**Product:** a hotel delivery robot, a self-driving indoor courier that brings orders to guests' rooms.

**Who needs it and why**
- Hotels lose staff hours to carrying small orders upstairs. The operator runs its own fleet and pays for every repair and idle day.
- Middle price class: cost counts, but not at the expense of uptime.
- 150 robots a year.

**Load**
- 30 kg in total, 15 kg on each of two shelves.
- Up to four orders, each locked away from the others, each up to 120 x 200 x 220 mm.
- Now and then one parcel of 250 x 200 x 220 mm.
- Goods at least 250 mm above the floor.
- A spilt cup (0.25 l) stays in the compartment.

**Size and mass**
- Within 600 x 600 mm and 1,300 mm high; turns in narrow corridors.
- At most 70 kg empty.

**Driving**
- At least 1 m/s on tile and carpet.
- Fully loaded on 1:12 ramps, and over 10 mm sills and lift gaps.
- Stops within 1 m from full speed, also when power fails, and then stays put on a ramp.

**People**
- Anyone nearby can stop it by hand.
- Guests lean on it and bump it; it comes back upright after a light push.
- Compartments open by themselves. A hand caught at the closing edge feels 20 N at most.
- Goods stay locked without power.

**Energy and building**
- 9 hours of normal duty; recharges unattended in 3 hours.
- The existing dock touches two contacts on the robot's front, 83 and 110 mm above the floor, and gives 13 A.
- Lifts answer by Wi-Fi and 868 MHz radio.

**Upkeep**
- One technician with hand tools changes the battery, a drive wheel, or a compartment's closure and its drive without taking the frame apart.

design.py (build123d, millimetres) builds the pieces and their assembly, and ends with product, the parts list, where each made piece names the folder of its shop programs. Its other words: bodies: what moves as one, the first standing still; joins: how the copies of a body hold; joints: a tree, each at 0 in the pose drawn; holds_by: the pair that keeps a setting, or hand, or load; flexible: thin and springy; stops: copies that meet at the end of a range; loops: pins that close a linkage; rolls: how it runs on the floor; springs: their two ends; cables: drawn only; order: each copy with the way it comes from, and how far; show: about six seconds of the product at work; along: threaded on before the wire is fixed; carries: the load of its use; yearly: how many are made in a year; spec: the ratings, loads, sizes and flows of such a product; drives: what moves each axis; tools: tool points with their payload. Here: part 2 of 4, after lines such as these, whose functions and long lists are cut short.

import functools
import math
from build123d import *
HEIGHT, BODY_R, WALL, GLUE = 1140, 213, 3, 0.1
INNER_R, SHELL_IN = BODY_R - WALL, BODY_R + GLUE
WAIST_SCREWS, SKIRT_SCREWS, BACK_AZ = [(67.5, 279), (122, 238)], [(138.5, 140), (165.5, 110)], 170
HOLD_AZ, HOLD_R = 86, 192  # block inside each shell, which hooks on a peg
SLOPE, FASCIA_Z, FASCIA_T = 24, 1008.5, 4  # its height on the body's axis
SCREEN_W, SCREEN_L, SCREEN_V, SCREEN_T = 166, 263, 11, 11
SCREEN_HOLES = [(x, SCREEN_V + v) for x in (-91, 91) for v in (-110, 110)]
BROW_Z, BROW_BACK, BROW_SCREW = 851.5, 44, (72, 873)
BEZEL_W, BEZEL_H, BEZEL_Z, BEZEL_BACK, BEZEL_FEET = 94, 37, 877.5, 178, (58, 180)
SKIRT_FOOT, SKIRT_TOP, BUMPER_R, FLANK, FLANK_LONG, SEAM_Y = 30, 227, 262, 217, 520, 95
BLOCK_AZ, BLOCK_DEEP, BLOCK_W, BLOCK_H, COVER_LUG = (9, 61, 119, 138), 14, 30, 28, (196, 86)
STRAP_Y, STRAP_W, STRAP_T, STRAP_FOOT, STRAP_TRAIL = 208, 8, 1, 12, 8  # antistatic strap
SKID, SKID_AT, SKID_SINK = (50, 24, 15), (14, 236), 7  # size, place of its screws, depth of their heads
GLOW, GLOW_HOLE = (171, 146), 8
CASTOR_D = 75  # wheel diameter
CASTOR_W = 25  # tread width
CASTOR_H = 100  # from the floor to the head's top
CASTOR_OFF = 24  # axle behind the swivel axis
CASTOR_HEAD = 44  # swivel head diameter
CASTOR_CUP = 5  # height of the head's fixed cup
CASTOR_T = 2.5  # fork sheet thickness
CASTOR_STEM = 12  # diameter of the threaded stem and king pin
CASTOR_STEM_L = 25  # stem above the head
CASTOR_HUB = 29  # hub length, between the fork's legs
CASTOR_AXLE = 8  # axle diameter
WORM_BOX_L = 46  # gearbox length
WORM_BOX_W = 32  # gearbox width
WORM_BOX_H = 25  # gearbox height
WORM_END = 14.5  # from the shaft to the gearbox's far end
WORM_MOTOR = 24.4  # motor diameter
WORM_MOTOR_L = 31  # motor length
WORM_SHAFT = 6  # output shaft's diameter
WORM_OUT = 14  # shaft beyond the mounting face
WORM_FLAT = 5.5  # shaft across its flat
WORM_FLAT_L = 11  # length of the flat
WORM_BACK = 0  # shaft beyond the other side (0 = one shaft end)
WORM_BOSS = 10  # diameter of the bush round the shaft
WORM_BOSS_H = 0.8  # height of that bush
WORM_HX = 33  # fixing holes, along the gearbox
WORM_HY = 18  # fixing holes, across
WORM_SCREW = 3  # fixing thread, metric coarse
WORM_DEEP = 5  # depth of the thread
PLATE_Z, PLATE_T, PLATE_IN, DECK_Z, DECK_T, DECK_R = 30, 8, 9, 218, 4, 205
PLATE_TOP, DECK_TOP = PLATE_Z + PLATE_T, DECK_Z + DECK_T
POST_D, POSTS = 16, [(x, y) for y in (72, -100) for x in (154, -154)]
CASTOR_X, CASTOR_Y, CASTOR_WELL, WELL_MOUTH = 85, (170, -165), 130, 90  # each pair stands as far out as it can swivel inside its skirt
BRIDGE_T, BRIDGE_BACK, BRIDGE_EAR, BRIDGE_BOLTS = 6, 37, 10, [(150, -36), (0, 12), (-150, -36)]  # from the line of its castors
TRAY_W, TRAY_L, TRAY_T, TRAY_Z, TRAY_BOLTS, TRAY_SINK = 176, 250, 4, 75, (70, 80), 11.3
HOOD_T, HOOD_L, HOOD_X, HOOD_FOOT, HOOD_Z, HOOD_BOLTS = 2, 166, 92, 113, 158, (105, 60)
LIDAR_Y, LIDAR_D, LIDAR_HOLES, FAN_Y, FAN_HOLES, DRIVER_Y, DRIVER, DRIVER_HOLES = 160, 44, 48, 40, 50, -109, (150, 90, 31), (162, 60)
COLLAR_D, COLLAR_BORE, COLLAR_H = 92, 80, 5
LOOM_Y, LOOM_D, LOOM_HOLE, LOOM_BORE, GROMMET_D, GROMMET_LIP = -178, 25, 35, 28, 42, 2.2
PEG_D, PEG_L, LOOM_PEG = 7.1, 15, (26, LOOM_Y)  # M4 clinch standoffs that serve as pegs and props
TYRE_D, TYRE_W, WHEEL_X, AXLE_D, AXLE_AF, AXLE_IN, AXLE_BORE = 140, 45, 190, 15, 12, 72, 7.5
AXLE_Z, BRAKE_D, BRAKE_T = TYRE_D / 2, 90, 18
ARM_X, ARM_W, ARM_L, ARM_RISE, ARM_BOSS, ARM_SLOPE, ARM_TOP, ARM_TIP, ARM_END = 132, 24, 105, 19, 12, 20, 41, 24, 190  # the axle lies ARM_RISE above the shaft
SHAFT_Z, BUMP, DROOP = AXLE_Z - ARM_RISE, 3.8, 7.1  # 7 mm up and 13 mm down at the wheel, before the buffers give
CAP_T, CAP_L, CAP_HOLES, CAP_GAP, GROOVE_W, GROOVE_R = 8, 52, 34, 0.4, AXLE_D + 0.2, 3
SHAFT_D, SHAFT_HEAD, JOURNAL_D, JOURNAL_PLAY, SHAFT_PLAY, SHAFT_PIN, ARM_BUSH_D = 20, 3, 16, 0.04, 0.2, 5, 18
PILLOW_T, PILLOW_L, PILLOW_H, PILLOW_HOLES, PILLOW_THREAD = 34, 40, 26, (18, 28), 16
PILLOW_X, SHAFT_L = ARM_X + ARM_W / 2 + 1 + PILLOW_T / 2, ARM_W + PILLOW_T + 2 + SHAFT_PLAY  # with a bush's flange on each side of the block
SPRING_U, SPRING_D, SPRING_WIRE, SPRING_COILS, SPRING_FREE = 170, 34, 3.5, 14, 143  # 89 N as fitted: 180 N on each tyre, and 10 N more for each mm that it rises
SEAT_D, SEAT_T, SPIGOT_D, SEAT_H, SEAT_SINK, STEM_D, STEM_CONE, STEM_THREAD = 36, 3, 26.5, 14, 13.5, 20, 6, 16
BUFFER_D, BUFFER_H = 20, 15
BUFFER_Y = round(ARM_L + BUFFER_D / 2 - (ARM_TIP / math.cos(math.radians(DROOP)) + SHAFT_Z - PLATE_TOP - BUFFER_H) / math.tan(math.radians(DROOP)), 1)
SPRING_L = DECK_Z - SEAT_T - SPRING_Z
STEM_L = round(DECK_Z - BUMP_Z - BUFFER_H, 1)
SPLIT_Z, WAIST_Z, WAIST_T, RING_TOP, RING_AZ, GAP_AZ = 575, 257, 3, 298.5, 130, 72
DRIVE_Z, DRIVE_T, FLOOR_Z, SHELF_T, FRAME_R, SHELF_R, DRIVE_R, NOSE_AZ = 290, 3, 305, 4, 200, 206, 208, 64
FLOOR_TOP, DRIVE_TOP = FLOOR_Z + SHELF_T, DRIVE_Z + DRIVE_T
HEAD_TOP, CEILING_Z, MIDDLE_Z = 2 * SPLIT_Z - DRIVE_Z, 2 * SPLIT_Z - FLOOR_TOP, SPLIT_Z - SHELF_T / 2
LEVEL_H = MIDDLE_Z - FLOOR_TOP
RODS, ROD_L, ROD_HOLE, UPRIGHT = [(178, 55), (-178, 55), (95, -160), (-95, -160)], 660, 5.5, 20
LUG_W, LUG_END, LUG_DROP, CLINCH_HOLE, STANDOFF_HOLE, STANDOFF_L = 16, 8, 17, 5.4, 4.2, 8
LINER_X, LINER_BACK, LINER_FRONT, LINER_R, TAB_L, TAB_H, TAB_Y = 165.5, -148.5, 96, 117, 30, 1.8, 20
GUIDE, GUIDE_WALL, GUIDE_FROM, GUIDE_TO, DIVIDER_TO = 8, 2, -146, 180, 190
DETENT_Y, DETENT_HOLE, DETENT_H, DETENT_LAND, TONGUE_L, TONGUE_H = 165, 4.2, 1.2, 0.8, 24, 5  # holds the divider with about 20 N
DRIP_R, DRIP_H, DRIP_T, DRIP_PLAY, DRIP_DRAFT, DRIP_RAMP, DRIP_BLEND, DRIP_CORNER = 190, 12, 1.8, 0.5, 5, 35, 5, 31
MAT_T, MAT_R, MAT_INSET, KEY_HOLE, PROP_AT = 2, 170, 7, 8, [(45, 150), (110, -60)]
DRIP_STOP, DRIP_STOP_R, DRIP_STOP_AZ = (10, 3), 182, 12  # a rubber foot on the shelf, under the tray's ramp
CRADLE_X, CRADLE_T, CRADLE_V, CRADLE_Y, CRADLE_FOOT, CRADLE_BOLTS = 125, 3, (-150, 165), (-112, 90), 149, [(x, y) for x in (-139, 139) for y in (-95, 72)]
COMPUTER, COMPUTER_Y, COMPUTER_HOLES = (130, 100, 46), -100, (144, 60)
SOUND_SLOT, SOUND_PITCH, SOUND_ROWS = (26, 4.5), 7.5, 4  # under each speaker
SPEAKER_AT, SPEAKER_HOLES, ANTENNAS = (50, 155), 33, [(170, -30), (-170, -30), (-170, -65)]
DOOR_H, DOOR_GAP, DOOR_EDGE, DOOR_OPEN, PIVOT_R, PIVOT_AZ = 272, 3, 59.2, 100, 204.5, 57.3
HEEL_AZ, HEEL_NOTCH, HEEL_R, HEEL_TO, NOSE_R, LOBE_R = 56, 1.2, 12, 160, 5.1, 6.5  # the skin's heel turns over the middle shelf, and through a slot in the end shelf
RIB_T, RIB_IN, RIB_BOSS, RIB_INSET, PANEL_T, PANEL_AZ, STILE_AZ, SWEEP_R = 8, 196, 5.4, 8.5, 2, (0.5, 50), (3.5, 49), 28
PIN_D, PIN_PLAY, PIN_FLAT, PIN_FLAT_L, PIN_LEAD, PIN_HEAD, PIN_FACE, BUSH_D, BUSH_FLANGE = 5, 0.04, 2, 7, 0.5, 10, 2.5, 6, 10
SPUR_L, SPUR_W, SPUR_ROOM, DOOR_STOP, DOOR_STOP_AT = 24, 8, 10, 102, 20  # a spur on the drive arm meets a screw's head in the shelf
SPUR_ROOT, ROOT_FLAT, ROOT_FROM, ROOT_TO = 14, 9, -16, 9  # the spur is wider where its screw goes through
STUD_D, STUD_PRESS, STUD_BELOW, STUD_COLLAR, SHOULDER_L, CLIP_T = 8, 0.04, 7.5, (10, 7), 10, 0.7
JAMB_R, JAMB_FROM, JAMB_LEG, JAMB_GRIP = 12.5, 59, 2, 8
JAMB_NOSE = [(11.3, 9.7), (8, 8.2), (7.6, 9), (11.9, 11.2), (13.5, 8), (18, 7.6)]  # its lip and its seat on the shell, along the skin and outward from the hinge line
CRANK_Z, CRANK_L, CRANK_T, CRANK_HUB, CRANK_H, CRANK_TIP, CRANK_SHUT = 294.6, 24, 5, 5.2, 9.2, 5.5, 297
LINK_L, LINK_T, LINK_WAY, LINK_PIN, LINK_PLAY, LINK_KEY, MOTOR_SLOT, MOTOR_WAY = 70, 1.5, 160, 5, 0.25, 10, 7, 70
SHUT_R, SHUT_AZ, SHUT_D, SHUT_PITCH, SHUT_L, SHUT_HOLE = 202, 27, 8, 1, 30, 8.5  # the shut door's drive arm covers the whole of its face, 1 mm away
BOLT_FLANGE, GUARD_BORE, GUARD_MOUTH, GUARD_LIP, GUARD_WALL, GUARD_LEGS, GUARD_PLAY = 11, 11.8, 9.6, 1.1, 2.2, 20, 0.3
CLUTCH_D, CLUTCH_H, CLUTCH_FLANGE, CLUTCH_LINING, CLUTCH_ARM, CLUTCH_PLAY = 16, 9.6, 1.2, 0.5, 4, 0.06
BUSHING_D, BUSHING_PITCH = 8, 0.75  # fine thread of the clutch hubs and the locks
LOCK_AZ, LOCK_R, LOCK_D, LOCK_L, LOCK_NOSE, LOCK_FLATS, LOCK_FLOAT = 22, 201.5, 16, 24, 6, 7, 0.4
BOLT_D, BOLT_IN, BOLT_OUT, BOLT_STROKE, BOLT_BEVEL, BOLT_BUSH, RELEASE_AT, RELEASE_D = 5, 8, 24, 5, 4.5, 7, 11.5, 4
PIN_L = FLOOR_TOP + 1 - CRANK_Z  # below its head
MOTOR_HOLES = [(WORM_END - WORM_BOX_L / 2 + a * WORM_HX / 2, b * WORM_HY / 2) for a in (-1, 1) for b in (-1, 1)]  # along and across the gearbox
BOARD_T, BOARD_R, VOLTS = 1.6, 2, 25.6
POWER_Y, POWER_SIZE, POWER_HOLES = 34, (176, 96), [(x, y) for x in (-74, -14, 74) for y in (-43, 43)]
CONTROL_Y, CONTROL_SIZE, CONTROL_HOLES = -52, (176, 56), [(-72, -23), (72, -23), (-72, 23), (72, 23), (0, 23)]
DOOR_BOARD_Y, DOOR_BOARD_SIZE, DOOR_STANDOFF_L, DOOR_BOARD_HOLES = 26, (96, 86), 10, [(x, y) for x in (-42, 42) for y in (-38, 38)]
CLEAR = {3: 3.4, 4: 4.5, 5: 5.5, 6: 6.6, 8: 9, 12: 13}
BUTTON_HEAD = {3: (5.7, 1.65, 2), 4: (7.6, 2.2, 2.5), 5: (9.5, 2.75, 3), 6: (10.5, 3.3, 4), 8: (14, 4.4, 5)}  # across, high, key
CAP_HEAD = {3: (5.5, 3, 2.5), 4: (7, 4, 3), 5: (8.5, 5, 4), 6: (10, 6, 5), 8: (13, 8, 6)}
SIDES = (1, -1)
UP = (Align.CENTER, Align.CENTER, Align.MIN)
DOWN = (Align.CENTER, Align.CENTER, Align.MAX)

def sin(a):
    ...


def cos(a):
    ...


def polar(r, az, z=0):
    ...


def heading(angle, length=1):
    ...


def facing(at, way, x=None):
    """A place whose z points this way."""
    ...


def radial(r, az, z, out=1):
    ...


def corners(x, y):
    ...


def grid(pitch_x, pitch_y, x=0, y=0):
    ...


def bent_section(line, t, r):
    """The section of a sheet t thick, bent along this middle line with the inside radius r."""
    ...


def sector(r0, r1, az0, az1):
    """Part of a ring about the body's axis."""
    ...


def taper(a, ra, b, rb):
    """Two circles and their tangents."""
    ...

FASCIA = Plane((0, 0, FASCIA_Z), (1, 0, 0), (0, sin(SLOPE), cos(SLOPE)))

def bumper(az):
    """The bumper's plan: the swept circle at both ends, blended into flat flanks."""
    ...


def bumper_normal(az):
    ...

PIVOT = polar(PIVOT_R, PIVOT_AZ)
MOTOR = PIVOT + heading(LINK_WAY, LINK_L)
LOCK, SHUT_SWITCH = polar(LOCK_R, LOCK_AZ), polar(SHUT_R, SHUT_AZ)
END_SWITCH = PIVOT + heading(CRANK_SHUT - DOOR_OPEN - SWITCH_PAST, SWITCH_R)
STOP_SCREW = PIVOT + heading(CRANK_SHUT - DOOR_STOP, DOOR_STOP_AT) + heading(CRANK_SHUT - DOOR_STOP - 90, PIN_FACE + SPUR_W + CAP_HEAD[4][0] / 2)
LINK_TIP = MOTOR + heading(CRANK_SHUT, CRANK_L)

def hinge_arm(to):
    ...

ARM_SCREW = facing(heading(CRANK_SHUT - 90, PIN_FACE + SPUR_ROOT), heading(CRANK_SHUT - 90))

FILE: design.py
def make_drive_arm():
    """Its spur is screwed against the face on the hinge pin's head, and stops the open door. With that screw and the hinge screw out, the open door slides off."""
    blank = hinge_arm(PIVOT_AZ - 1.5)
    with BuildPart() as arm:
        add(blank)
        with BuildSketch():
            with Locations(Location((0, 0), CRANK_SHUT)):
                with Locations((-SPUR_W, -PIN_FACE)):
                    RectangleRounded(SPUR_L + SPUR_W, SPUR_W, 1, align=(Align.MIN, Align.MAX))
                with Locations((0, -PIN_FACE)):
                    Polygon((0, 0), (ROOT_FROM, -SPUR_W / 2), (-ROOT_FLAT / 2, -SPUR_ROOT), (ROOT_FLAT / 2, -SPUR_ROOT), (ROOT_TO, -SPUR_W), align=None)
        extrude(amount=RIB_T / 2, both=True)
        with Locations(ARM_SCREW):
            Hole(CLEAR[4] / 2, SPUR_ROOT + 1)
        with Locations(LOCK - PIVOT):  # takes the lock's bolt
            Hole(BOLT_D / 2 + 0.5)
    return arm.part


def make_idle_arm():
    blank = hinge_arm(PIVOT_AZ - 0.5)
    with BuildPart() as arm:
        add(blank)
        Cylinder(RIB_BOSS, RIB_T)
        Hole(BUSH_D / 2)
    return arm.part


PIN_SCREW = facing((PIN_FACE, 0, PIN_L + RIB_T / 2), (1, 0, 0))


def make_hinge_pin():
    """The crank's set screw bears on one flat in a right door, and on the other in a left one."""
    with BuildPart() as pin:
        Cylinder((PIN_D - PIN_PLAY) / 2, PIN_L + RIB_T, align=UP)
        with Locations((0, 0, PIN_L)):
            Cylinder(PIN_HEAD / 2, RIB_T, align=UP)
        chamfer(pin.edges().group_by(Axis.Z)[0] + pin.edges().group_by(Axis.Z)[-1], PIN_LEAD)
        with Locations(*[(0, s * (PIN_FLAT + 2), PIN_FLAT_L / 2) for s in SIDES]):
            Box(PIN_D, 4, PIN_FLAT_L, mode=Mode.SUBTRACT)
        with Locations((PIN_FACE, 0, PIN_L)):
            Box(PIN_HEAD, PIN_HEAD, RIB_T, align=(Align.MIN, Align.CENTER, Align.MIN), mode=Mode.SUBTRACT)
        with Locations(PIN_SCREW):
            Hole(2, PIN_HEAD)
    return pin.part


STUD_ENDS = (-SHELF_T / 2 - STUD_BELOW, SHELF_T / 2 + STUD_COLLAR[1])


def make_hinge_stud():
    """Pressed into the middle shelf up to its collar, on which the upper door stands. A door turns on the shoulder screw in each end."""
    (low, high), pilot, seat, collar = STUD_ENDS, STUD_D / 2 - 0.1, (STUD_D + STUD_PRESS) / 2, STUD_COLLAR[0] / 2
    with BuildPart() as stud:
        with BuildSketch(Plane.XZ):
            Polygon((0, low), (pilot, low), (pilot, -SHELF_T / 2 - PIN_LEAD), (seat, -SHELF_T / 2), (seat, SHELF_T / 2), (collar, SHELF_T / 2), (collar, high), (0, high), align=None)
        revolve(axis=Axis.Z)
        chamfer(stud.edges().group_by(Axis.Z)[0], PIN_LEAD)
        Hole(2)
    return stud.part


JAMB_L = LEVEL_H - SPUR_ROOM - 0.3


def make_door_jamb():
    """Grips the liner's edge and closes the bay's corner round the door's heel. Its lip keeps fingers out of the slot beside the shell,
    and the door folds it back in the last 15 degrees."""
    nose = [heading(-PIVOT_AZ, along) + heading(90 - PIVOT_AZ, out) for along, out in JAMB_NOSE]
    inner, outer = (LINER_X + s * (WALL / 2 + GLUE) - PIVOT.X for s in (-1, 1))
    edge = LINER_FRONT + GLUE - PIVOT.Y
    start, end = heading(90 - PIVOT_AZ - JAMB_FROM, JAMB_R), Vector(inner - JAMB_LEG, -math.sqrt(JAMB_R ** 2 - (inner - JAMB_LEG) ** 2))
    grip = [(outer + JAMB_LEG, edge - JAMB_GRIP), (outer, edge - JAMB_GRIP), (outer, edge), (inner, edge), (inner, edge - JAMB_GRIP), (end.X, edge - JAMB_GRIP)]
    with BuildPart() as jamb:
        with BuildSketch():
            with BuildLine():
                Polyline(start, *nose, *grip, end)
                ThreePointArc(end, (0, -JAMB_R), start)
            make_face()
        extrude(amount=JAMB_L / 2, both=True)
    return jamb.part


GUARD_H = FLOOR_Z - DRIVE_TOP - GUARD_PLAY


def make_lock_guard():
    """Walls in a lock's bolt and release clip between plate and shelf. It snaps over the bush's flange, and the waist ring or the brow shuts it in."""
    barb = [(0, GUARD_BORE / 2), (-8, GUARD_BORE / 2), (-4, GUARD_MOUTH / 2), (0, GUARD_MOUTH / 2)]
    with BuildPart() as guard:
        with BuildSketch():
            Circle(GUARD_BORE / 2 + GUARD_WALL)
            Rectangle(GUARD_LEGS, GUARD_BORE + 2 * GUARD_WALL, align=(Align.MAX, Align.CENTER))
            Circle(GUARD_BORE / 2, mode=Mode.SUBTRACT)
            Rectangle(GUARD_LEGS, GUARD_BORE, align=(Align.MAX, Align.CENTER), mode=Mode.SUBTRACT)
        extrude(amount=GUARD_H)
        with BuildSketch(Plane.XY.offset(GUARD_H)):
            Circle(GUARD_BORE / 2 + GUARD_WALL / 2)
            Rectangle(GUARD_LEGS, GUARD_LEGS, align=(Align.MAX, Align.CENTER), mode=Mode.SUBTRACT)
            Polygon(*barb, align=None)
            mirror(about=Plane.XZ)
            Circle(BOLT_FLANGE / 2, mode=Mode.SUBTRACT)
        extrude(amount=-GUARD_LIP)
        with BuildSketch(Plane.XY.offset(GUARD_H - GUARD_LIP)):  # a ledge hangs it on the flange
            Circle(GUARD_BORE / 2 + GUARD_WALL / 2)
            Rectangle(GUARD_LEGS, BOLT_BUSH, align=(Align.MAX, Align.CENTER), mode=Mode.SUBTRACT)
            Circle(BOLT_BUSH / 2, mode=Mode.SUBTRACT)
            with Locations((-GUARD_BORE / 3, 0)):
                Rectangle(GUARD_LEGS, GUARD_LEGS, align=(Align.MAX, Align.CENTER), mode=Mode.SUBTRACT)
        extrude(amount=-GUARD_LIP)
    return guard.part


def make_crank():
    plan = taper((0, 0), CRANK_HUB, (CRANK_L, 0), CRANK_HUB)
    with BuildPart() as crank:
        with BuildSketch():
            add(plan)
        extrude(amount=CRANK_T)
        Cylinder(CRANK_HUB, CRANK_H, align=UP)
        Hole(PIN_D / 2)
        with Locations((CRANK_L, 0)):
            Hole(2)
        with Locations(facing((-CRANK_HUB, 0, CRANK_H / 2), (-1, 0, 0))):
            Hole(2, CRANK_HUB)
    return crank.part


def clutch_bore():
    with BuildSketch() as bore:  # the gear motor's 6 mm D-shaft
        Circle((WORM_SHAFT + CLUTCH_PLAY) / 2)
        with Locations((WORM_FLAT + CLUTCH_PLAY / 2, 0)):
            Rectangle(WORM_SHAFT, WORM_SHAFT, mode=Mode.SUBTRACT)
    return bore.sketch


def make_clutch_hub():
    """The clutch arm slips on it when a hand pushes an open door, which spares the worm."""
    bore = clutch_bore()
    with BuildPart() as hub:
        Cylinder(CLUTCH_D / 2, CLUTCH_FLANGE, align=UP)
        Cylinder(BUSHING_D / 2, CLUTCH_H, align=UP)
        chamfer(hub.edges().group_by(Axis.Z)[-1], 0.4)
        extrude(bore, CLUTCH_H, mode=Mode.SUBTRACT)
    return hub.part


def make_clutch_arm():
    plan = taper((0, 0), CLUTCH_D / 2, (CRANK_L, 0), CRANK_TIP)
    with BuildPart() as arm:
        extrude(plan, CLUTCH_ARM, dir=(0, 0, 1))
        Hole(BUSHING_D / 2 + 0.05)
        with Locations((CRANK_L, 0)):
            Hole(2)
    return arm.part


def make_door_link():
    with BuildPart() as link:
        with BuildSketch():
            SlotCenterToCenter(LINK_L, 2 * CRANK_TIP)
            with GridLocations(LINK_L, 0, 2, 1):
                Circle(LINK_PIN / 2, mode=Mode.SUBTRACT)
        extrude(amount=LINK_T / 2, both=True)
    return link.part


# ---------------------------------------------------------------- chassis and suspension

def under(x, y, z):
    return facing((x, y, z), (0, 0, -1), (1, 0, 0))


def block_place(az):
    """A block lies on the skirt with its middle, or with its ends where the skirt curves more tightly."""
    half = math.degrees(BLOCK_W / 2 / BUMPER_R)
    a, middle, b = (polar(bumper(t), t, PLATE_TOP) for t in (az - half, az, az + half))
    normal = Vector(0, 0, 1).cross(b - a).normalized()
    hollow = max((middle - a).dot(normal) - BUMPER_R * (1 - cos(half)), 0)
    return Location(Plane(middle - normal * (WALL + hollow), normal.cross(Vector(0, 0, 1)), (0, 0, 1)))


SKIRT_BLOCKS = [block_place(s * az) for az in BLOCK_AZ for s in SIDES]
SKIRT_FIXINGS = [tuple((p * Pos(0, -BLOCK_DEEP)).position)[:2] for p in SKIRT_BLOCKS] + corners(*COVER_LUG)
CASTORS = [(s * CASTOR_X, y) for y in CASTOR_Y for s in SIDES]
BRIDGE_FIXINGS = [(s * x, line + s * y) for s, line in zip(SIDES, CASTOR_Y) for x, y in BRIDGE_BOLTS]
PILLOW_FIXINGS = [p for s in SIDES for p in grid(*PILLOW_HOLES, s * PILLOW_X, ARM_L)]
SPRING_AT = [(s * ARM_X, ARM_L - SPRING_U) for s in SIDES]
BUFFER_AT = [(s * ARM_X, BUFFER_Y) for s in SIDES]
SKID_FIXINGS = corners(*SKID_AT)


def make_bottom_plate():
    edge = [polar(bumper(az), az) - bumper_normal(az) * PLATE_IN for az in range(0, 360, 6)]
    with BuildPart() as plate:
        with BuildSketch():
            with BuildLine():
                Spline(*edge, periodic=True)
            make_face()
            with Locations(*[Location(at, math.degrees(math.atan2(at[1], at[0]))) for at in CASTORS]):  # the wells open to the rim
                Circle(CASTOR_WELL / 2, mode=Mode.SUBTRACT)
                Rectangle(CASTOR_WELL, WELL_MOUTH, align=(Align.MIN, Align.CENTER), mode=Mode.SUBTRACT)
            with Locations(*[(s * (WHEEL_X + 25), 0) for s in SIDES]):
                RectangleRounded(100, TYRE_D + 4, 10, mode=Mode.SUBTRACT)
                RectangleRounded(196, BRAKE_D, 6, mode=Mode.SUBTRACT)
            with Locations(*corners(*GLOW)):
                Circle(GLOW_HOLE / 2, mode=Mode.SUBTRACT)
        extrude(amount=PLATE_T)
        for spots, d in ((SKIRT_FIXINGS, CLEAR[4]), (BRIDGE_FIXINGS, 8), (BUFFER_AT, 6), (corners(*HOOD_BOLTS) + corners(*TRAY_BOLTS), 5), ([(0, STRAP_Y)], 3), (SKID_FIXINGS, 4)):
            with Locations(*spots):
                Hole(d / 2)
        with Locations(*[under(x, y, 0) for x, y in POSTS]):
            CounterSinkHole(CLEAR[8] / 2, 9, None, 90)
        with Locations(*[under(x, y, 0) for x, y in PILLOW_FIXINGS]):  # the cones set the arms' shafts square
            CounterSinkHole(CLEAR[6] / 2, SEAT_SINK / 2, None, 90)
    return plate.part


def make_skid():
    """Catches a robot that is pushed over its castors. Drawn upside down, with the sole on top."""
    with BuildPart() as skid:
        Box(*SKID, align=UP)
        chamfer(skid.edges().group_by(Axis.Z)[-1], 5)
        with Locations(*[(s * SKID_AT[0], 0, SKID[2]) for s in SIDES]):
            CounterBoreHole(CLEAR[4] / 2, 4.5, SKID_SINK, SKID[2] + 1)
    return skid.part


def make_castor_bridge():
    """The battery lies between the inner edges of the two. With the nose on a block and the front one unbolted, it slides out forward."""
    wings = [taper((s * CASTOR_X, 0), CASTOR_HEAD / 2, ear, BRIDGE_EAR) for s, ear in zip(SIDES, BRIDGE_BOLTS[::2])]
    with BuildPart() as bridge:
        with BuildSketch():
            Polygon(*[(s * x, y) for s in SIDES for x, y in [(BRIDGE_BOLTS[0][0], -BRIDGE_BACK), (CASTOR_X, CASTOR_HEAD / 2)][::s]], align=None)
            add(wings)
            for spots, d in ((BRIDGE_BOLTS, CLEAR[8]), ([(s * CASTOR_X, 0) for s in SIDES], CLEAR[CASTOR_STEM])):
                with Locations(*spots):
                    Circle(d / 2, mode=Mode.SUBTRACT)
        extrude(amount=BRIDGE_T)
    return bridge.part


FAN_FIXINGS, LIDAR_FIXINGS, DRIVER_FIXINGS = grid(FAN_HOLES, FAN_HOLES, 0, FAN_Y), grid(LIDAR_HOLES, LIDAR_HOLES, 0, LIDAR_Y), grid(*DRIVER_HOLES, 0, DRIVER_Y)


def make_deck():
    with BuildPart() as deck:
        with BuildSketch():
            Circle(DECK_R)
            for spots, d in (([(0, LIDAR_Y)], LIDAR_D + 2), ([(0, LOOM_Y)], LOOM_HOLE), ([LOOM_PEG], PEG_D), (POSTS, CLEAR[8]), (SPRING_AT, CLEAR[6]), (LIDAR_FIXINGS, CLEAR[3])):
                with Locations(*spots):
                    Circle(d / 2, mode=Mode.SUBTRACT)
            with Locations((0, FAN_Y)):  # the fan's guard
                with PolarLocations(20, 10):
                    SlotOverall(17, 5, mode=Mode.SUBTRACT)
        extrude(amount=DECK_T)
        for spots, d in ((RODS, 5), (FAN_FIXINGS + DRIVER_FIXINGS, 4)):
            with Locations(*spots):
                Hole(d / 2)
    return deck.part


def make_fan_collar():
    """Keeps what is spilt on the deck out of the fan's slots."""
    with BuildPart() as collar:
        Cylinder(COLLAR_D / 2, COLLAR_H, align=UP)
        Hole(COLLAR_BORE / 2)
    return collar.part


POST_L, POST_THREAD = DECK_Z - PLATE_TOP, 22


def make_base_post():
    with BuildPart() as post:
        Cylinder(POST_D / 2, POST_L, align=UP)
        chamfer(post.edges().filter_by(GeomType.CIRCLE), 0.5)
        with Locations((0, 0, POST_L), under(0, 0, 0)):
            Hole(4, POST_THREAD)
    return post.part


def spacer(length, bore=ROD_HOLE):
    with BuildPart() as sleeve:
        Cylinder(POST_D / 2, length, align=UP)
        chamfer(sleeve.edges().filter_by(GeomType.CIRCLE), 0.5)
        Hole(bore / 2)
    return sleeve.part


def make_bridge_post():
    return spacer(CASTOR_H - PLATE_TOP, CLEAR[8])


def make_tray_post():
    return spacer(TRAY_Z - PLATE_TOP)


def make_gap_post():
    return spacer(WAIST_Z - DECK_TOP)


def make_waist_spacer():
    return spacer(DRIVE_Z - WAIST_Z - WAIST_T)


def make_link_spacer():
    return spacer(FLOOR_Z - DRIVE_TOP)


PILLOW_BORES = [facing((s * PILLOW_T / 2, 0, SHAFT_Z - PLATE_TOP), (s, 0, 0)) for s in SIDES]
PILLOW_FEET = [under(x, y, 0) for x, y in grid(*PILLOW_HOLES)]


def make_pillow_block():
    with BuildPart() as block:
        Box(PILLOW_T, PILLOW_L, PILLOW_H, align=UP)
        with Locations(*PILLOW_BORES):
            CounterSinkHole(ARM_BUSH_D / 2, ARM_BUSH_D / 2 + 0.5, None, 90)
        with Locations(*PILLOW_FEET):
            Hole(3, PILLOW_THREAD)
    return block.part


SHAFT_PIN_HOLE = facing((0, JOURNAL_D / 2, ARM_W / 2), (0, 1, 0))


def make_arm_shaft():
    """The pillow block and its bushes' flanges lie between its head and the arm that is pinned on its end."""
    with BuildPart() as shaft:
        Cylinder((JOURNAL_D - JOURNAL_PLAY) / 2, SHAFT_L, align=UP)
        chamfer(shaft.edges().group_by(Axis.Z)[0], 1)
        with Locations((0, 0, SHAFT_L)):
            Cylinder(SHAFT_D / 2, SHAFT_HEAD, align=UP)
        with Locations(SHAFT_PIN_HOLE):
            Hole(SHAFT_PIN / 2)
    return shaft.part


ARM_SOLE = ARM_RISE + CAP_GAP - AXLE_AF / 2  # the cap presses on the axle before it meets the arm
ARM_HOLES = [((ARM_L + s * CAP_HOLES / 2, ARM_SOLE, 0), (0, 1, 0), 18) for s in SIDES] + [((SPRING_U, ARM_TOP, 0), (0, -1, 0), ARM_TOP - ARM_TIP)]
ARM_PIN = facing(heading(ARM_SLOPE + 90, ARM_BOSS), heading(ARM_SLOPE + 90))


def make_swing_arm():
    """Lies on its side: x from its shaft rearward, y up."""
    half, top = GROOVE_W / 2, ARM_RISE + AXLE_AF / 2
    low, high = heading(ARM_SLOPE - 90, ARM_BOSS), heading(ARM_SLOPE + 90, ARM_BOSS)
    knee, crown = ((p.X + (y - p.Y) * cos(ARM_SLOPE) / sin(ARM_SLOPE), y) for p, y in ((low, ARM_SOLE), (high, ARM_TOP)))
    heel = ARM_L + CAP_L / 2 + 4
    bends = [knee, (heel, ARM_SOLE), (heel + ARM_TIP - ARM_SOLE, ARM_TIP), crown]
    groove = [(ARM_L - half, ARM_SOLE), (ARM_L - half, top), (ARM_L + half, top), (ARM_L + half, ARM_SOLE)]
    with BuildPart() as arm:
        with BuildSketch() as side:
            with BuildLine():
                Polyline(low, knee, *groove, *bends[1:3], (ARM_END, ARM_TIP), (ARM_END, ARM_TOP), crown, high)
                ThreePointArc(high, heading(ARM_SLOPE + 180, ARM_BOSS), low)
            make_face()
            for spots, r in ((bends, 8), (groove[1:3], GROOVE_R)):
                fillet([side.vertices().sort_by_distance((*p, 0))[0] for p in spots], r)
        extrude(amount=ARM_W / 2, both=True)
        Hole(JOURNAL_D / 2)
        chamfer([e for e in arm.edges().filter_by(GeomType.CIRCLE) if abs(e.radius - JOURNAL_D / 2) < 0.01 and abs(e.arc_center.X) < 0.01], 0.4)
        with Locations(ARM_PIN):
            Hole(SHAFT_PIN / 2)
        for at, way, deep in ARM_HOLES:
            with Locations(facing(at, -Vector(way))):
                Hole(3, deep)
    return arm.part


def make_axle_cap():
    with BuildPart() as cap:
        with BuildSketch():
            RectangleRounded(ARM_W, CAP_L, 4)
            with GridLocations(0, CAP_HOLES, 1, 2):
                Circle(CLEAR[6] / 2, mode=Mode.SUBTRACT)
        extrude(amount=CAP_T)
    return cap.part


def make_lower_spring_seat():
    with BuildPart() as seat:
        Cylinder(SEAT_D / 2, SEAT_T, align=UP)
        Cylinder(SPIGOT_D / 2, SEAT_H, align=UP)
        chamfer(seat.edges().group_by(Axis.Z)[-1], 1)
        with Locations((0, 0, SEAT_H)):
            CounterSinkHole(CLEAR[6] / 2, SEAT_SINK / 2, None, 90)
    return seat.part


def make_upper_spring_seat():
    with BuildPart() as seat:
        with BuildSketch(Plane.XZ):
            Polygon((0, 0), (SEAT_D / 2, 0), (SEAT_D / 2, SEAT_T), (SPIGOT_D / 2, SEAT_T), (SPIGOT_D / 2, SEAT_H), (STEM_D / 2, SEAT_H + STEM_CONE), (STEM_D / 2, STEM_L), (0, STEM_L), align=None)
        revolve(axis=Axis.Z)
        with Locations((0, 0, STEM_L), under(0, 0, 0)):
            Hole(3, STEM_THREAD)
    return seat.part


def make_spring():
    with BuildPart() as spring:
        Cylinder(SPRING_D / 2, SPRING_L, align=UP)
        Hole(SPRING_D / 2 - SPRING_WIRE)
    return spring.part


def make_battery_tray():
    """Stands on four posts; the castors' wheels swing under its ends."""
    with BuildPart() as tray:
        with BuildSketch():
            RectangleRounded(TRAY_W, TRAY_L, 8)
        extrude(amount=TRAY_T)
        with Locations(*above(corners(*TRAY_BOLTS), TRAY_T)):
            CounterSinkHole(CLEAR[5] / 2, TRAY_SINK / 2, None, 90)
    return tray.part


HOOD_STANDOFFS = [(x, y + POWER_Y) for x, y in POWER_HOLES] + [(x, y + CONTROL_Y) for x, y in CONTROL_HOLES]


def make_battery_hood():
    low, high = PLATE_TOP + HOOD_T / 2, HOOD_Z + HOOD_T / 2
    section = bent_section([(-HOOD_FOOT, low), (-HOOD_X, low), (-HOOD_X, high), (HOOD_X, high), (HOOD_X, low), (HOOD_FOOT, low)], HOOD_T, HOOD_T)
    with BuildPart() as hood:
        with BuildSketch(Plane.XZ):
            add(section)
        extrude(amount=HOOD_L / 2, both=True)
        for spots, d in ((corners(*HOOD_BOLTS), CLEAR[5]), (HOOD_STANDOFFS, STANDOFF_HOLE)):
            with Locations(*spots):
                Hole(d / 2)
    return hood.part


# ---------------------------------------------------------------- cargo frame

def frame_plate(outline, t, lugs):
    """A plate on the four tie rods. Each lug (azimuth, reach, height of its nut) is bent from the rim to lie inside a cover."""
    with BuildPart() as plate:
        with BuildSketch():
            add(outline)
            with Locations(*RODS):
                Circle(ROD_HOLE / 2, mode=Mode.SUBTRACT)
            with Locations((0, LOOM_Y)):
                Circle(LOOM_HOLE / 2, mode=Mode.SUBTRACT)
            for az, reach, _ in lugs:
                with Locations(Location(polar(reach, az), -az)):
                    RectangleRounded(LUG_W + 4 * t, 6 * t, t / 2, mode=Mode.SUBTRACT)
        extrude(amount=t)
        for az, reach, z in lugs:
            section = bent_section([(reach - 20, t / 2), (reach - t / 2, t / 2), (reach - t / 2, z + math.copysign(LUG_END, z))], t, t)
            with BuildSketch(Plane((0, 0, 0), polar(1, az), polar(1, az + 90))):
                add(section)
            extrude(amount=LUG_W / 2, both=True)
            with Locations(radial(reach, az, z)):
                Hole(CLINCH_HOLE / 2, t + 1)
    return plate.part


def nosed(front):
    """A plate's outline, which reaches further out behind the doors."""
    nose = sector(FRAME_R - 20, front, -NOSE_AZ, NOSE_AZ)
    with BuildSketch() as outline:
        Circle(FRAME_R)
        add(nose)
    return outline.sketch


INNER_LUG, OUTER_LUG, WAIST_R = INNER_R - 0.2, SHELL_IN - 0.2, INNER_R - 0.5
WAIST_LUGS = [(s * az, INNER_LUG, z - WAIST_Z) for az, z in WAIST_SCREWS for s in SIDES]
SHELF_LUGS = [(s * BACK_AZ, OUTER_LUG, -LUG_DROP) for s in SIDES]
HEAD_LUGS = [(s * BROW_SCREW[0], INNER_LUG, BROW_SCREW[1] - HEAD_TOP + DRIVE_T) for s in SIDES]
SPEAKER_FIXINGS = [p for s in SIDES for p in grid(SPEAKER_HOLES, SPEAKER_HOLES, s * SPEAKER_AT[0], SPEAKER_AT[1])]
SOUND_SLOTS = [(s * SPEAKER_AT[0], SPEAKER_AT[1] + (k - (SOUND_ROWS - 1) / 2) * SOUND_PITCH) for s in SIDES for k in range(SOUND_ROWS)]
HINGES, MOTORS, LOCKS, END_SWITCHES, SHUT_SWITCHES, STOP_SCREWS, LINK_TIPS = ([(s * p.X, p.Y) for s in SIDES] for p in (PIVOT, MOTOR, LOCK, END_SWITCH, SHUT_SWITCH, STOP_SCREW, LINK_TIP))
PROPS = [(s * x, y) for x, y in PROP_AT for s in SIDES]  # they join an end shelf to its drive, and keep the laden floor off the cranks
MOTOR_FIXINGS = [(s * p.X, p.Y) for s in SIDES for p in (MOTOR + heading(MOTOR_WAY, along) + heading(MOTOR_WAY - 90, across) for along, across in MOTOR_HOLES)]

DOOR_STANDOFFS = [(x, y + DOOR_BOARD_Y) for x, y in DOOR_BOARD_HOLES]
TABS = [(s * LINER_X, TAB_Y, 90) for s in SIDES] + [(s * (GUIDE + TAB_L / 2), LINER_BACK, 0) for s in SIDES]


def make_waist_plate():
    blank = frame_plate(Circle(WAIST_R), WAIST_T, WAIST_LUGS)
    with BuildPart() as plate:
        add(blank)
        with BuildSketch():
            with Locations(*SOUND_SLOTS):
                SlotOverall(*SOUND_SLOT)
        extrude(amount=WAIST_T, mode=Mode.SUBTRACT)
        with Locations(*SPEAKER_FIXINGS):
            Hole(1.5)
    return plate.part


def shelf(nose, bore, heel=None):
    """Its rim swells to a nose round each hinge line."""
    plan, liner_slots = nosed(SHELF_R), [Location((x, y), a) for x, y, a in TABS]
    with BuildSketch() as outline:
        add(plan)
        if heel:
            add(heel, mode=Mode.SUBTRACT)
        with Locations(*liner_slots):
            Rectangle(TAB_L + 0.6, SHELF_T, mode=Mode.SUBTRACT)
        with Locations(*HINGES):
            Circle(nose)
            Circle(bore / 2, mode=Mode.SUBTRACT)
    return frame_plate(outline.sketch, SHELF_T, SHELF_LUGS)


def make_end_shelf():
    heel = [sector(1, HEEL_R, *sorted((s * PIVOT_AZ, s * (PIVOT_AZ + HEEL_TO)))).moved(Location(at)) for s, at in zip(SIDES, HINGES)]
    blank, tongues = shelf(NOSE_R, BUSH_D, heel), [sector(SHELF_R - 5, INNER_R - 0.3, *sorted((s * (LOCK_AZ - 3), s * (SHUT_AZ + 3)))) for s in SIDES]
    with BuildPart() as plate:
        add(blank)
        with BuildSketch():  # the doors shut against these
            add(tongues)
        extrude(amount=SHELF_T)
        for spots, d in ((LOCKS, BOLT_BUSH), (SHUT_SWITCHES, SHUT_HOLE), (STOP_SCREWS, 4), (PROPS, PEG_D)):
            with Locations(*spots):
                Hole(d / 2)
        for spots, d in ((MOTOR_FIXINGS + DOOR_STANDOFFS, KEY_HOLE), (LINK_TIPS, LINK_KEY)):  # with the drip trays lifted out, gear motors, links and door board are unscrewed through these
            with Locations(*spots):
                Hole(d / 2)
    return plate.part


def make_middle_shelf():
    return shelf(LOBE_R, STUD_D)


def bay_plan(inset, front):
    """The floor of a right-hand bay, this far inside liner, guide and the sweep of the door's spur."""
    with BuildSketch() as plan:
        with Locations((GUIDE / 2 + inset, LINER_BACK + WALL / 2 + inset)):
            Rectangle(LINER_X - WALL / 2 - GUIDE / 2 - 2 * inset, 2 * BODY_R, align=(Align.MIN, Align.MIN))
        fillet(plan.vertices().group_by(Axis.Y)[0].sort_by(Axis.X)[-1], LINER_R - inset)
        Circle(front, mode=Mode.INTERSECT)
        with Locations(PIVOT):
            Circle(DRIP_CORNER + inset, mode=Mode.SUBTRACT)
    return plan.sketch


def drip_basin(inset, high=DRIP_H):
    """A drip tray's outside, or what lies this far within it. Its front wall is a ramp, over which parcels slide."""
    lean, run = sin(DRIP_DRAFT) / cos(DRIP_DRAFT), cos(DRIP_RAMP) / sin(DRIP_RAMP)
    plan = bay_plan(DRIP_PLAY + inset / cos(DRIP_DRAFT) + (DRIP_H - inset) * lean, BODY_R)
    foot, top = (DRIP_R - inset / sin(DRIP_RAMP) + (z - DRIP_H) * run for z in (inset, high))
    with BuildPart() as basin:
        with BuildSketch(Plane.XY.offset(inset)):
            add(plan)
        extrude(amount=high - inset, taper=-DRIP_DRAFT)
        with Locations((0, 0, inset)):
            Cone(foot, top, high - inset, align=UP, rotation=(0, 0, 180), mode=Mode.INTERSECT)
        fillet(basin.edges().filter_by_position(Axis.Z, 0, high - 1), DRIP_BLEND - inset)
    return basin.part


@functools.cache
def make_right_drip_tray():
    """Holds a spilt cup, 0.3 l. It lies loose behind its stop, and lifts out for washing and for service."""
    outside, inside = drip_basin(0), drip_basin(DRIP_T)
    with BuildPart() as tray:
        add(outside)
        add(inside, mode=Mode.SUBTRACT)
    return tray.part


def make_left_drip_tray():
    right = make_right_drip_tray()
    with BuildPart() as tray:
        add(right)
        mirror(about=Plane.YZ, mode=Mode.REPLACE)
    return tray.part


def make_floor_mat():
    """Keeps parcels from sliding."""
    plan = bay_plan(MAT_INSET, MAT_R)
    with BuildPart() as mat:
        extrude(plan, MAT_T / 2, both=True)
    return mat.part


DRIP_STOPS = [tuple(polar(DRIP_STOP_R, s * DRIP_STOP_AZ))[:2] for s in SIDES]
COMPUTER_FIXINGS = grid(*COMPUTER_HOLES, 0, COMPUTER_Y)
HOLD_AT = [tuple(polar(HOLD_R, s * HOLD_AZ))[:2] for s in SIDES]
BEZEL_FIXINGS = [(s * BEZEL_FEET[0], BEZEL_FEET[1]) for s in SIDES]
HEAD_NUTS = CRADLE_BOLTS + COMPUTER_FIXINGS + BEZEL_FIXINGS


def drive_plate(lugs, motors_below):
    blank = frame_plate(nosed(DRIVE_R), DRIVE_T, lugs)
    with BuildPart() as plate:
        add(blank)
        with BuildSketch():  # gear motors and locks slide out through these slots
            with Locations(*[Location(at, 90 - s * (90 - MOTOR_WAY)) * Pos(BODY_R / 2, 0) for s, at in zip(SIDES, MOTORS)]):
                SlotCenterToCenter(BODY_R, MOTOR_SLOT)
            with Locations(*[Location(polar(LOCK_R + LOCK_D / 2 - 1, s * LOCK_AZ), -s * LOCK_AZ) for s in SIDES]):
                SlotCenterToCenter(LOCK_D, LOCK_FLATS + 2 * LOCK_FLOAT, rotation=90)
        extrude(amount=DRIVE_T, mode=Mode.SUBTRACT)
        for spots, d in ((MOTORS, WORM_BOSS + 0.6), (END_SWITCHES, 5), (SHUT_SWITCHES, SHUT_D), (DOOR_STANDOFFS, CLEAR[3]), (PROPS, CLEAR[4])):
            with Locations(*spots):
                Hole(d / 2)
        with Locations(*[Location((x, y, DRIVE_T)) if motors_below else under(x, y, 0) for x, y in MOTOR_FIXINGS]):
            CounterSinkHole(CLEAR[3] / 2, 3.4, None, 90)
    return plate.part


def make_drive_plate():
    return drive_plate([], True)


def make_head_plate():
    blank = drive_plate(HEAD_LUGS, False)
    with BuildPart() as plate:
        add(blank)
        with BuildSketch():  # notch for the camera bezel
            with Locations((0, BEZEL_BACK - 1)):
                RectangleRounded(BEZEL_W + 8, 60, 0.5, align=(Align.CENTER, Align.MIN))
        extrude(amount=DRIVE_T, mode=Mode.SUBTRACT)
        for spots, d in ((HEAD_NUTS, CLINCH_HOLE), (ANTENNAS, CLEAR[6]), ([*HOLD_AT, LOOM_PEG], PEG_D)):
            with Locations(*spots):
                Hole(d / 2)
    return plate.part


def upright_section():
    with BuildSketch() as section:  # 20 x 20 profile with 6 mm slots
        RectangleRounded(UPRIGHT, UPRIGHT, 1.5)
        with PolarLocations(0, 4):
            Polygon((3, 11), (-3, 11), (-3, 8.2), (-5.6, 8.2), (-5.6, 6.8), (-3.1, 4.3), (3.1, 4.3), (5.6, 6.8), (5.6, 8.2), (3, 8.2), align=None, mode=Mode.SUBTRACT)
        Circle(ROD_HOLE / 2, mode=Mode.SUBTRACT)
    return section.sketch


def make_upright():
    section = upright_section()
    with BuildPart() as upright:
        extrude(section, LEVEL_H)
    return upright.part


SPUR_Y = round(PIVOT.Y - SWEEP_R + 1)


def make_liner():
    section = bent_section([(-LINER_X, LINER_FRONT), (-LINER_X, LINER_BACK), (LINER_X, LINER_BACK), (LINER_X, LINER_FRONT)], WALL, LINER_R)
    with BuildPart() as liner:
        with BuildSketch():
            add(section)
        extrude(amount=LEVEL_H - 0.3)
        with BuildSketch(Plane.XY.offset(-TAB_H)):
            with Locations(*[Location((x, y), a) for x, y, a in TABS]):
                Rectangle(TAB_L, WALL)
        extrude(amount=LEVEL_H - 0.3 + 2 * TAB_H)
        with Locations((0, SPUR_Y, 0)):  # the doors' spurs pass under its front corners
            Box(2 * BODY_R, SWEEP_R, SPUR_ROOM, align=(Align.CENTER, Align.MIN, Align.MIN), mode=Mode.SUBTRACT)
    return liner.part


GUIDE_Y = (GUIDE_FROM + GUIDE_TO) / 2
GUIDE_DETENT = facing((0, 0, DETENT_Y - GUIDE_Y), (0, -1, 0))


def make_divider_guide():
    with BuildPart() as guide:
        with BuildSketch():
            Rectangle(GUIDE, GUIDE, align=(Align.CENTER, Align.MIN))
            with Locations((0, GUIDE_WALL)):
                Rectangle(GUIDE - 2 * GUIDE_WALL, GUIDE, align=(Align.CENTER, Align.MIN), mode=Mode.SUBTRACT)
        extrude(amount=(GUIDE_TO - GUIDE_FROM) / 2, both=True)
        with Locations(GUIDE_DETENT):
            Hole(DETENT_HOLE / 2)
    return guide.part


DIVIDER_H = LEVEL_H - 2 * GUIDE_WALL - 0.6


def make_divider():
    """The tooth on the springy tongue in its top edge clicks into the upper guide."""
    at, tip = DETENT_Y - GUIDE_FROM, DETENT_LAND / 2
    with BuildPart() as divider:
        with BuildSketch():
            RectangleRounded(DIVIDER_TO - GUIDE_FROM, DIVIDER_H, 3, align=(Align.MIN, Align.MIN))
            with Locations((at - TONGUE_L, DIVIDER_H - TONGUE_H)):
                SlotOverall(TONGUE_L + 2 * WALL, WALL, align=(Align.MIN, Align.MAX), mode=Mode.SUBTRACT)
            with Locations((at + WALL, DIVIDER_H - TONGUE_H - WALL / 2)):
                Rectangle(WALL, 2 * TONGUE_H, align=(Align.MIN, Align.MIN), mode=Mode.SUBTRACT)
            Polygon((at - tip - DETENT_H, DIVIDER_H), (at + tip + DETENT_H, DIVIDER_H), (at + tip, DIVIDER_H + DETENT_H), (at - tip, DIVIDER_H + DETENT_H), align=None)
        extrude(amount=WALL / 2, both=True)
    return divider.part


# The shut door bends the lip back 0.3; clip and lip are ramps to a parcel that is drawn out
SEAL_HALF = [(1.5, 0), (1.5, -8), (1.9, -8), (2.6, -4), (2.6, 1), (5.2, 3.6), (4.7, 4.15), (1.9, 1.4)]
SEAL_SECTION = SEAL_HALF + [(-x, y) for x, y in SEAL_HALF[::-1]]
SEAL_L = DIVIDER_H - 8


def make_door_seal():
    with BuildPart() as seal:
        with BuildSketch():
            Polygon(*SEAL_SECTION, align=None)
        extrude(amount=SEAL_L / 2, both=True)
    return seal.part


WEB = FASCIA.offset(-FASCIA_T - GLUE)


def make_screen_cradle():
    x, t = CRADLE_X - CRADLE_T / 2, CRADLE_T
    channel = bent_section([(-x, -260), (-x, -t / 2), (x, -t / 2), (x, -260)], t, t)
    foot = bent_section([(x, HEAD_TOP + 10), (x, HEAD_TOP + t / 2), (CRADLE_FOOT, HEAD_TOP + t / 2)], t, t)
    back, front = (WEB.from_local_coords((0, v, -18)) for v in CRADLE_V)
    with BuildPart() as feet:
        with BuildSketch(Plane.XZ.offset(-CRADLE_Y[1])):
            add(foot)
        extrude(amount=CRADLE_Y[1] - CRADLE_Y[0])
        mirror(about=Plane.YZ)
    with BuildPart() as cradle:
        with BuildSketch(Plane(WEB.from_local_coords((0, CRADLE_V[1], 0)), (1, 0, 0), -WEB.y_dir)):
            add(channel)
        extrude(amount=CRADLE_V[1] - CRADLE_V[0])
        with BuildSketch(Plane.YZ):  # the cheeks' outline and windows
            Polygon((CRADLE_Y[0], HEAD_TOP + 8), (CRADLE_Y[1], HEAD_TOP + 8), (CRADLE_Y[1], HEAD_TOP + 40), (front.Y, front.Z), (BODY_R, front.Z), (BODY_R, HEIGHT), (-BODY_R, HEIGHT),
                    (-BODY_R, back.Z), (back.Y, back.Z), (CRADLE_Y[0], back.Z - 60), align=None)
            with Locations((-12, HEAD_TOP + 42)):
                RectangleRounded(150, 58, 10, mode=Mode.SUBTRACT)
        extrude(amount=BODY_R, both=True, mode=Mode.INTERSECT)
        add(feet.part)
        with BuildSketch(WEB):
            with Locations((0, SCREEN_V)):
                RectangleRounded(SCREEN_W + 1, SCREEN_L + 1, 1.5)
        extrude(amount=-t, mode=Mode.SUBTRACT)
        with Locations(*[Location(WEB) * Pos(u, v) for u, v in SCREEN_HOLES]):  # M3 clinch studs
            Hole(1.5, t)
        with Locations(*[(u, v, HEAD_TOP + t) for u, v in CRADLE_BOLTS]):
            Hole(CLEAR[4] / 2, t)
    return cradle.part


def circuit_board(size, holes):
    with BuildPart() as board:
        with BuildSketch():
            RectangleRounded(*size, BOARD_R)
            with Locations(*holes):
                Circle(1.6, mode=Mode.SUBTRACT)
        extrude(amount=BOARD_T)
    return board.part


def make_power_board():
    return circuit_board(POWER_SIZE, POWER_HOLES)


def make_base_controller():
    return circuit_board(CONTROL_SIZE, CONTROL_HOLES)


def make_door_board():
    return circuit_board(DOOR_BOARD_SIZE, DOOR_BOARD_HOLES)


# ---------------------------------------------------------------- bought parts

def turned(*profile):
    """A round part from its half section (radius, z)."""
    with BuildPart() as part:
        with BuildSketch(Plane.XZ):
            Polygon(*profile, align=None)
        revolve(axis=Axis.Z)
    return part.part


def ring(inside, outside, z0, z1):
    return turned((inside / 2, z0), (outside / 2, z0), (outside / 2, z1), (inside / 2, z1))


def socketed(blank, key, top, deep):
    with BuildPart() as part:
        add(blank)
        with BuildSketch(Plane.XY.offset(top)):
            RegularPolygon(key / 2, 6, major_radius=False)
        extrude(amount=-deep, mode=Mode.SUBTRACT)
    return part.part


@functools.cache
def make_screw(standard, d, length):
    r, (across, high, key) = d / 2, (CAP_HEAD if standard == "ISO4762" else BUTTON_HEAD)[d]
    shank = [(0, -length), (r - 0.4, -length), (r, 0.4 - length)]
    if standard == "ISO4026":
        return socketed(turned(*shank, (r, 0), (0, 0)), r, 0, r)
    if standard == "ISO10642":
        return socketed(turned(*shank, (r, -0.62 * d), (1.12 * d, 0), (0, 0)), key, 0, 0.4 * d)
    crown = [(across / 2, high)] if standard == "ISO4762" else [(across / 2, 0.15 * high), (0.45 * across, 0.4 * high), (0.33 * across, 0.8 * high), (0.6 * key, high)]
    return socketed(turned(*shank, (r, 0), (across / 2, 0), *crown, (0, high)), key, high, 0.55 * high)


def nut(d, across, high, collar=0):
    with BuildPart() as part:
        with BuildSketch():
            RegularPolygon(across / 2, 6, major_radius=False)
        extrude(amount=high)
        if collar:
            Cylinder(0.46 * across, collar, align=UP)
        Hole(d / 2)
    return part.part


def make_door_standoff():
    with BuildPart() as standoff:
        Cylinder(0.59 * 5.5, DOOR_STANDOFF_L, align=UP)
        chamfer(standoff.edges().filter_by(GeomType.CIRCLE), 0.08 * 5.5)
        with BuildSketch():
            RegularPolygon(5.5 / 2, 6, major_radius=False, rotation=30)
        extrude(amount=DOOR_STANDOFF_L, mode=Mode.INTERSECT)
        Hole(1.5)
    return standoff.part


def flanged_bush(bore, outside, length, flange):
    return turned((bore / 2 + 0.02, 1), (bore / 2 + 0.02, 1 - length), (outside / 2 - 0.3, 1 - length), (outside / 2, 1.5 - length), (outside / 2, 0), (flange / 2, 0), (flange / 2, 1))


def shoulder_screw(d, length, thread, reach, head, high, key):
    r = d / 2 - 0.02
    return socketed(turned((0, -reach), (thread / 2, -reach), (thread / 2, 0), (r, 0), (r, length), (head / 2, length), (head / 2, length + high), (0, length + high)), key, length + high, 0.6 * high)


def clinch_nut(d):
    shank, body, high = {3: (4.2, 6.3, 1.5), 4: (CLINCH_HOLE, 7.9, 2)}[d]
    return turned((d / 2, -0.9), (shank / 2, -0.9), (shank / 2, 0), (body / 2, 0), (body / 2, high), (d / 2, high))


def grommet(t):
    with BuildPart() as part:
        with Locations((0, 0, t)):
            Cylinder(GROMMET_D / 2, GROMMET_LIP, align=UP)
        fillet(part.edges().filter_by(GeomType.CIRCLE), 0.9)
        Cylinder(LOOM_HOLE / 2, t, align=UP)
        Cone(LOOM_HOLE / 2 - 0.5, LOOM_HOLE / 2 + 0.8, GROMMET_LIP, align=DOWN)  # the barb
        Hole(LOOM_BORE / 2)
    return part.part


def make_buffer():
    return turned((0, -8), (3, -8), (3, 0), (BUFFER_D / 2, 0), (BUFFER_D / 2, BUFFER_H), (0, BUFFER_H))


# The hub motor's axis is z, outward; z = 0 is the middle of the tread.
HUB_D, STATOR_D, STATOR_W, HUB_SEAT = 116, 97, 22, 32


def make_hub_axle():
    with BuildPart() as axle:
        with Locations((0, 0, -AXLE_IN)):
            Cylinder(AXLE_D / 2, AXLE_IN + 21, align=UP)
            with GridLocations(0, AXLE_AF + 4, 1, 2):
                Box(AXLE_D, 4, AXLE_IN - (WHEEL_X - ARM_X - ARM_W / 2), align=UP, mode=Mode.SUBTRACT)
            Cylinder(AXLE_BORE / 2, AXLE_IN - 10, align=UP, mode=Mode.SUBTRACT)
    return axle.part


def make_hub_stator():
    with BuildPart() as stator:
        with BuildSketch():
            Circle(STATOR_D / 2)
            with PolarLocations(STATOR_D / 2 - 9, 27):
                Rectangle(14, 4.4, mode=Mode.SUBTRACT)
            Circle(AXLE_D / 2, mode=Mode.SUBTRACT)
        extrude(amount=STATOR_W / 2, both=True)
    return stator.part


def make_hub_winding():
    with BuildPart() as winding:
        with BuildSketch():
            with PolarLocations(STATOR_D / 2 - 9, 27):
                Rectangle(13, 4)
        extrude(amount=STATOR_W / 2, both=True)
        add([ring(STATOR_D - 32, STATOR_D - 4, s * STATOR_W / 2, s * (STATOR_W / 2 + 4.5)) for s in SIDES])
    return winding.part


def make_hub_shell():
    return turned((0, 25), (20, 25), (30, 22.5), (HUB_D / 2 - 2, 21), (HUB_D / 2, 19), (HUB_D / 2, -18), (54, -18), (54, 17.5), (20, 19), (20, 12), (HUB_SEAT / 2, 12), (HUB_SEAT / 2, 21), (12, 21), (12, 22), (0, 22))


def make_hub_cover():
    return turned((9, -26), (20, -26), (30, -22.5), (HUB_D / 2, -21), (HUB_D / 2, -18), (20, -18), (20, -15.5), (HUB_SEAT / 2, -15.5), (HUB_SEAT / 2, -24.5), (9, -24.5))


def make_hub_brake():
    """Coil, springs, armature and counter plate, fixed on the axle. Without power they clamp the disc."""
    r, back = BRAKE_D / 2, -26 - BRAKE_T
    return turned((AXLE_D / 2, back), (r, back), (r, -26.5), (24, -26.5), (24, -28.3), (r - 4, -28.3), (r - 4, -32), (AXLE_D / 2, -32))


def make_brake_disc():
    return turned((9, -31.8), (BRAKE_D / 2 - 5, -31.8), (BRAKE_D / 2 - 5, -28.5), (20, -28.5), (20, -26), (9, -26))


def make_tyre():
    r = TYRE_D / 2
    with BuildPart() as tyre:
        with BuildSketch(Plane.XZ) as section:
            with Locations((HUB_D / 2, 0)):
                Rectangle(r - HUB_D / 2, TYRE_W, align=(Align.MIN, Align.CENTER))
            fillet(section.vertices().group_by(Axis.X)[-1], 8)
            with Locations((r, -7), (r, 7)):
                Rectangle(4, 2.5, mode=Mode.SUBTRACT)
        revolve(axis=Axis.Z)
    return tyre.part


CASTOR_AXIS = Location((CASTOR_OFF, 0, CASTOR_D / 2 - CASTOR_H), (90, 0, 0))


def make_castor_head():
    with BuildPart() as head:
        Cylinder(CASTOR_HEAD / 2, CASTOR_CUP, align=DOWN)
        fillet(head.edges().sort_by(Axis.Z)[-1], CASTOR_CUP / 2)
        Cylinder(CASTOR_STEM / 2, CASTOR_CUP + CASTOR_T + 2.4, align=DOWN)
        with Locations((0, 0, -CASTOR_CUP - CASTOR_T - 0.4)):  # the king pin's riveted end, under the fork
            Cylinder(CASTOR_STEM / 2 + 2.5, 2, align=DOWN)
        Cylinder(CASTOR_STEM / 2, CASTOR_STEM_L, align=UP)
        chamfer(head.edges().sort_by(Axis.Z)[-1], 1)
    return head.part


def make_castor_fork():
    top = -CASTOR_CUP - 0.2
    with BuildPart() as fork:
        with BuildSketch(Plane.XY.offset(top)):
            Circle(CASTOR_HEAD / 2)
            Rectangle(0.7 * CASTOR_HEAD, CASTOR_HUB + 2 * CASTOR_T)
        extrude(amount=-CASTOR_T)
        for s in SIDES:  # the legs trail back to the axle
            with BuildSketch(Plane.XZ.offset(s * (CASTOR_HUB + CASTOR_T) / 2)):
                with Locations((0, top - CASTOR_T / 2)):
                    Rectangle(0.7 * CASTOR_HEAD, CASTOR_T)
                with Locations((CASTOR_OFF, CASTOR_D / 2 - CASTOR_H)):
                    Circle(1.3 * CASTOR_AXLE)
                make_hull()
            extrude(amount=CASTOR_T / 2, both=True)
        with Locations(CASTOR_AXIS):  # the axle and its heads
            Cylinder(0.85 * CASTOR_AXLE, CASTOR_HUB + 2 * CASTOR_T + 0.8 * CASTOR_AXLE)
            Cylinder(0.85 * CASTOR_AXLE, CASTOR_HUB, mode=Mode.SUBTRACT)
            Cylinder(CASTOR_AXLE / 2, CASTOR_HUB)
        Cylinder(CASTOR_STEM / 2 + 0.1, 2 * (CASTOR_T - top), mode=Mode.SUBTRACT)
    return fork.part


def make_castor_wheel():
    with BuildPart() as wheel:
        with Locations(CASTOR_AXIS):
            Cylinder(CASTOR_D / 2, CASTOR_W)
            fillet(wheel.edges().filter_by(GeomType.CIRCLE), 0.2 * CASTOR_W)
            Cylinder(0.37 * CASTOR_D, CASTOR_W, mode=Mode.SUBTRACT)
            Cylinder(0.37 * CASTOR_D, CASTOR_W / 2)  # the web, set in from the tread
            Cylinder(1.15 * CASTOR_AXLE, CASTOR_HUB - 0.4)
            Cylinder(CASTOR_AXLE / 2 + 0.1, CASTOR_HUB, mode=Mode.SUBTRACT)
    return wheel.part


def make_worm_gearbox():
    mid = WORM_END - WORM_BOX_L / 2
    with BuildPart() as gearbox:
        with Locations((mid, 0, -WORM_BOX_H / 2)):
            Box(WORM_BOX_L, WORM_BOX_W, WORM_BOX_H)
        fillet(gearbox.edges().filter_by(Axis.Z), 3)
        with BuildSketch(Plane.XY.offset(-2)):
            with Locations((mid, 0)):
                RectangleRounded(WORM_BOX_L, WORM_BOX_W, 3)
                RectangleRounded(WORM_BOX_L - 0.8, WORM_BOX_W - 0.8, 2.6, mode=Mode.SUBTRACT)
        extrude(amount=-0.4, mode=Mode.SUBTRACT)  # the joint under the cover plate
        with Locations((0, 0, WORM_BOSS_H / 2)):
            Cylinder(WORM_BOSS / 2, WORM_BOSS_H)
        with Locations((0, 0, -WORM_BOX_H / 2)):
            Cylinder(WORM_SHAFT / 2 + 0.05, 2 * WORM_BOX_H, mode=Mode.SUBTRACT)
        with Locations(*[(mid + x * WORM_HX / 2, y * WORM_HY / 2, -WORM_DEEP / 2) for x in (-1, 1) for y in (-1, 1)]):
            Cylinder(WORM_SCREW / 2, WORM_DEEP, mode=Mode.SUBTRACT)
    return gearbox.part


def make_worm_motor():
    back = WORM_END - WORM_BOX_L - WORM_MOTOR_L
    with BuildPart() as motor:
        with Locations(Location((back + WORM_MOTOR_L / 2, 0, -WORM_BOX_H / 2), (0, 90, 0))):
            Cylinder(WORM_MOTOR / 2, WORM_MOTOR_L)
        fillet(motor.faces().sort_by(Axis.X)[0].edges(), 1.5)
        with Locations(Location((back - 1.2, 0, -WORM_BOX_H / 2), (0, 90, 0))):
            Cylinder(WORM_MOTOR * 0.2, 2.4)  # the rear bearing
    return motor.part


def make_worm_tags():
    back = WORM_END - WORM_BOX_L - WORM_MOTOR_L
    with BuildPart() as tags:
        with Locations((back - 4, WORM_MOTOR * 0.33, -WORM_BOX_H / 2), (back - 4, -WORM_MOTOR * 0.33, -WORM_BOX_H / 2)):
            Box(8, 0.5, 2.8)
            Cylinder(0.6, 3, rotation=(90, 0, 0), mode=Mode.SUBTRACT)
    return tags.part


def make_worm_shaft():
    with BuildPart() as shaft:
        with Locations((0, 0, (WORM_OUT - WORM_BOX_H - WORM_BACK) / 2)):
            Cylinder(WORM_SHAFT / 2, WORM_OUT + WORM_BOX_H + WORM_BACK)
        chamfer(shaft.edges().filter_by(GeomType.CIRCLE), 0.4)
        with Locations((WORM_FLAT, 0, WORM_OUT - WORM_FLAT_L / 2)):
            Box(WORM_SHAFT, WORM_SHAFT, WORM_FLAT_L, mode=Mode.SUBTRACT)
        if WORM_BACK:
            with Locations((WORM_FLAT, 0, WORM_FLAT_L / 2 - WORM_BOX_H - WORM_BACK)):
                Box(WORM_SHAFT, WORM_SHAFT, WORM_FLAT_L, mode=Mode.SUBTRACT)
    return shaft.part


def make_door_lock():
    """The flats on its nose lie in the plate's slot, so that the bolt's bevel faces out."""
    floor = -BOLT_IN - BOLT_STROKE
    blank = turned((0, -LOCK_L), (LOCK_D / 2, -LOCK_L), (LOCK_D / 2, 0), (BUSHING_D / 2, 0), (BUSHING_D / 2, LOCK_NOSE), (BOLT_D / 2 + 0.05, LOCK_NOSE), (BOLT_D / 2 + 0.05, floor), (0, floor))
    with BuildPart() as lock:
        add(blank)
        with GridLocations(0, LOCK_FLATS + 2, 1, 2):
            Box(BUSHING_D, 2, LOCK_NOSE, align=UP, mode=Mode.SUBTRACT)
    return lock.part
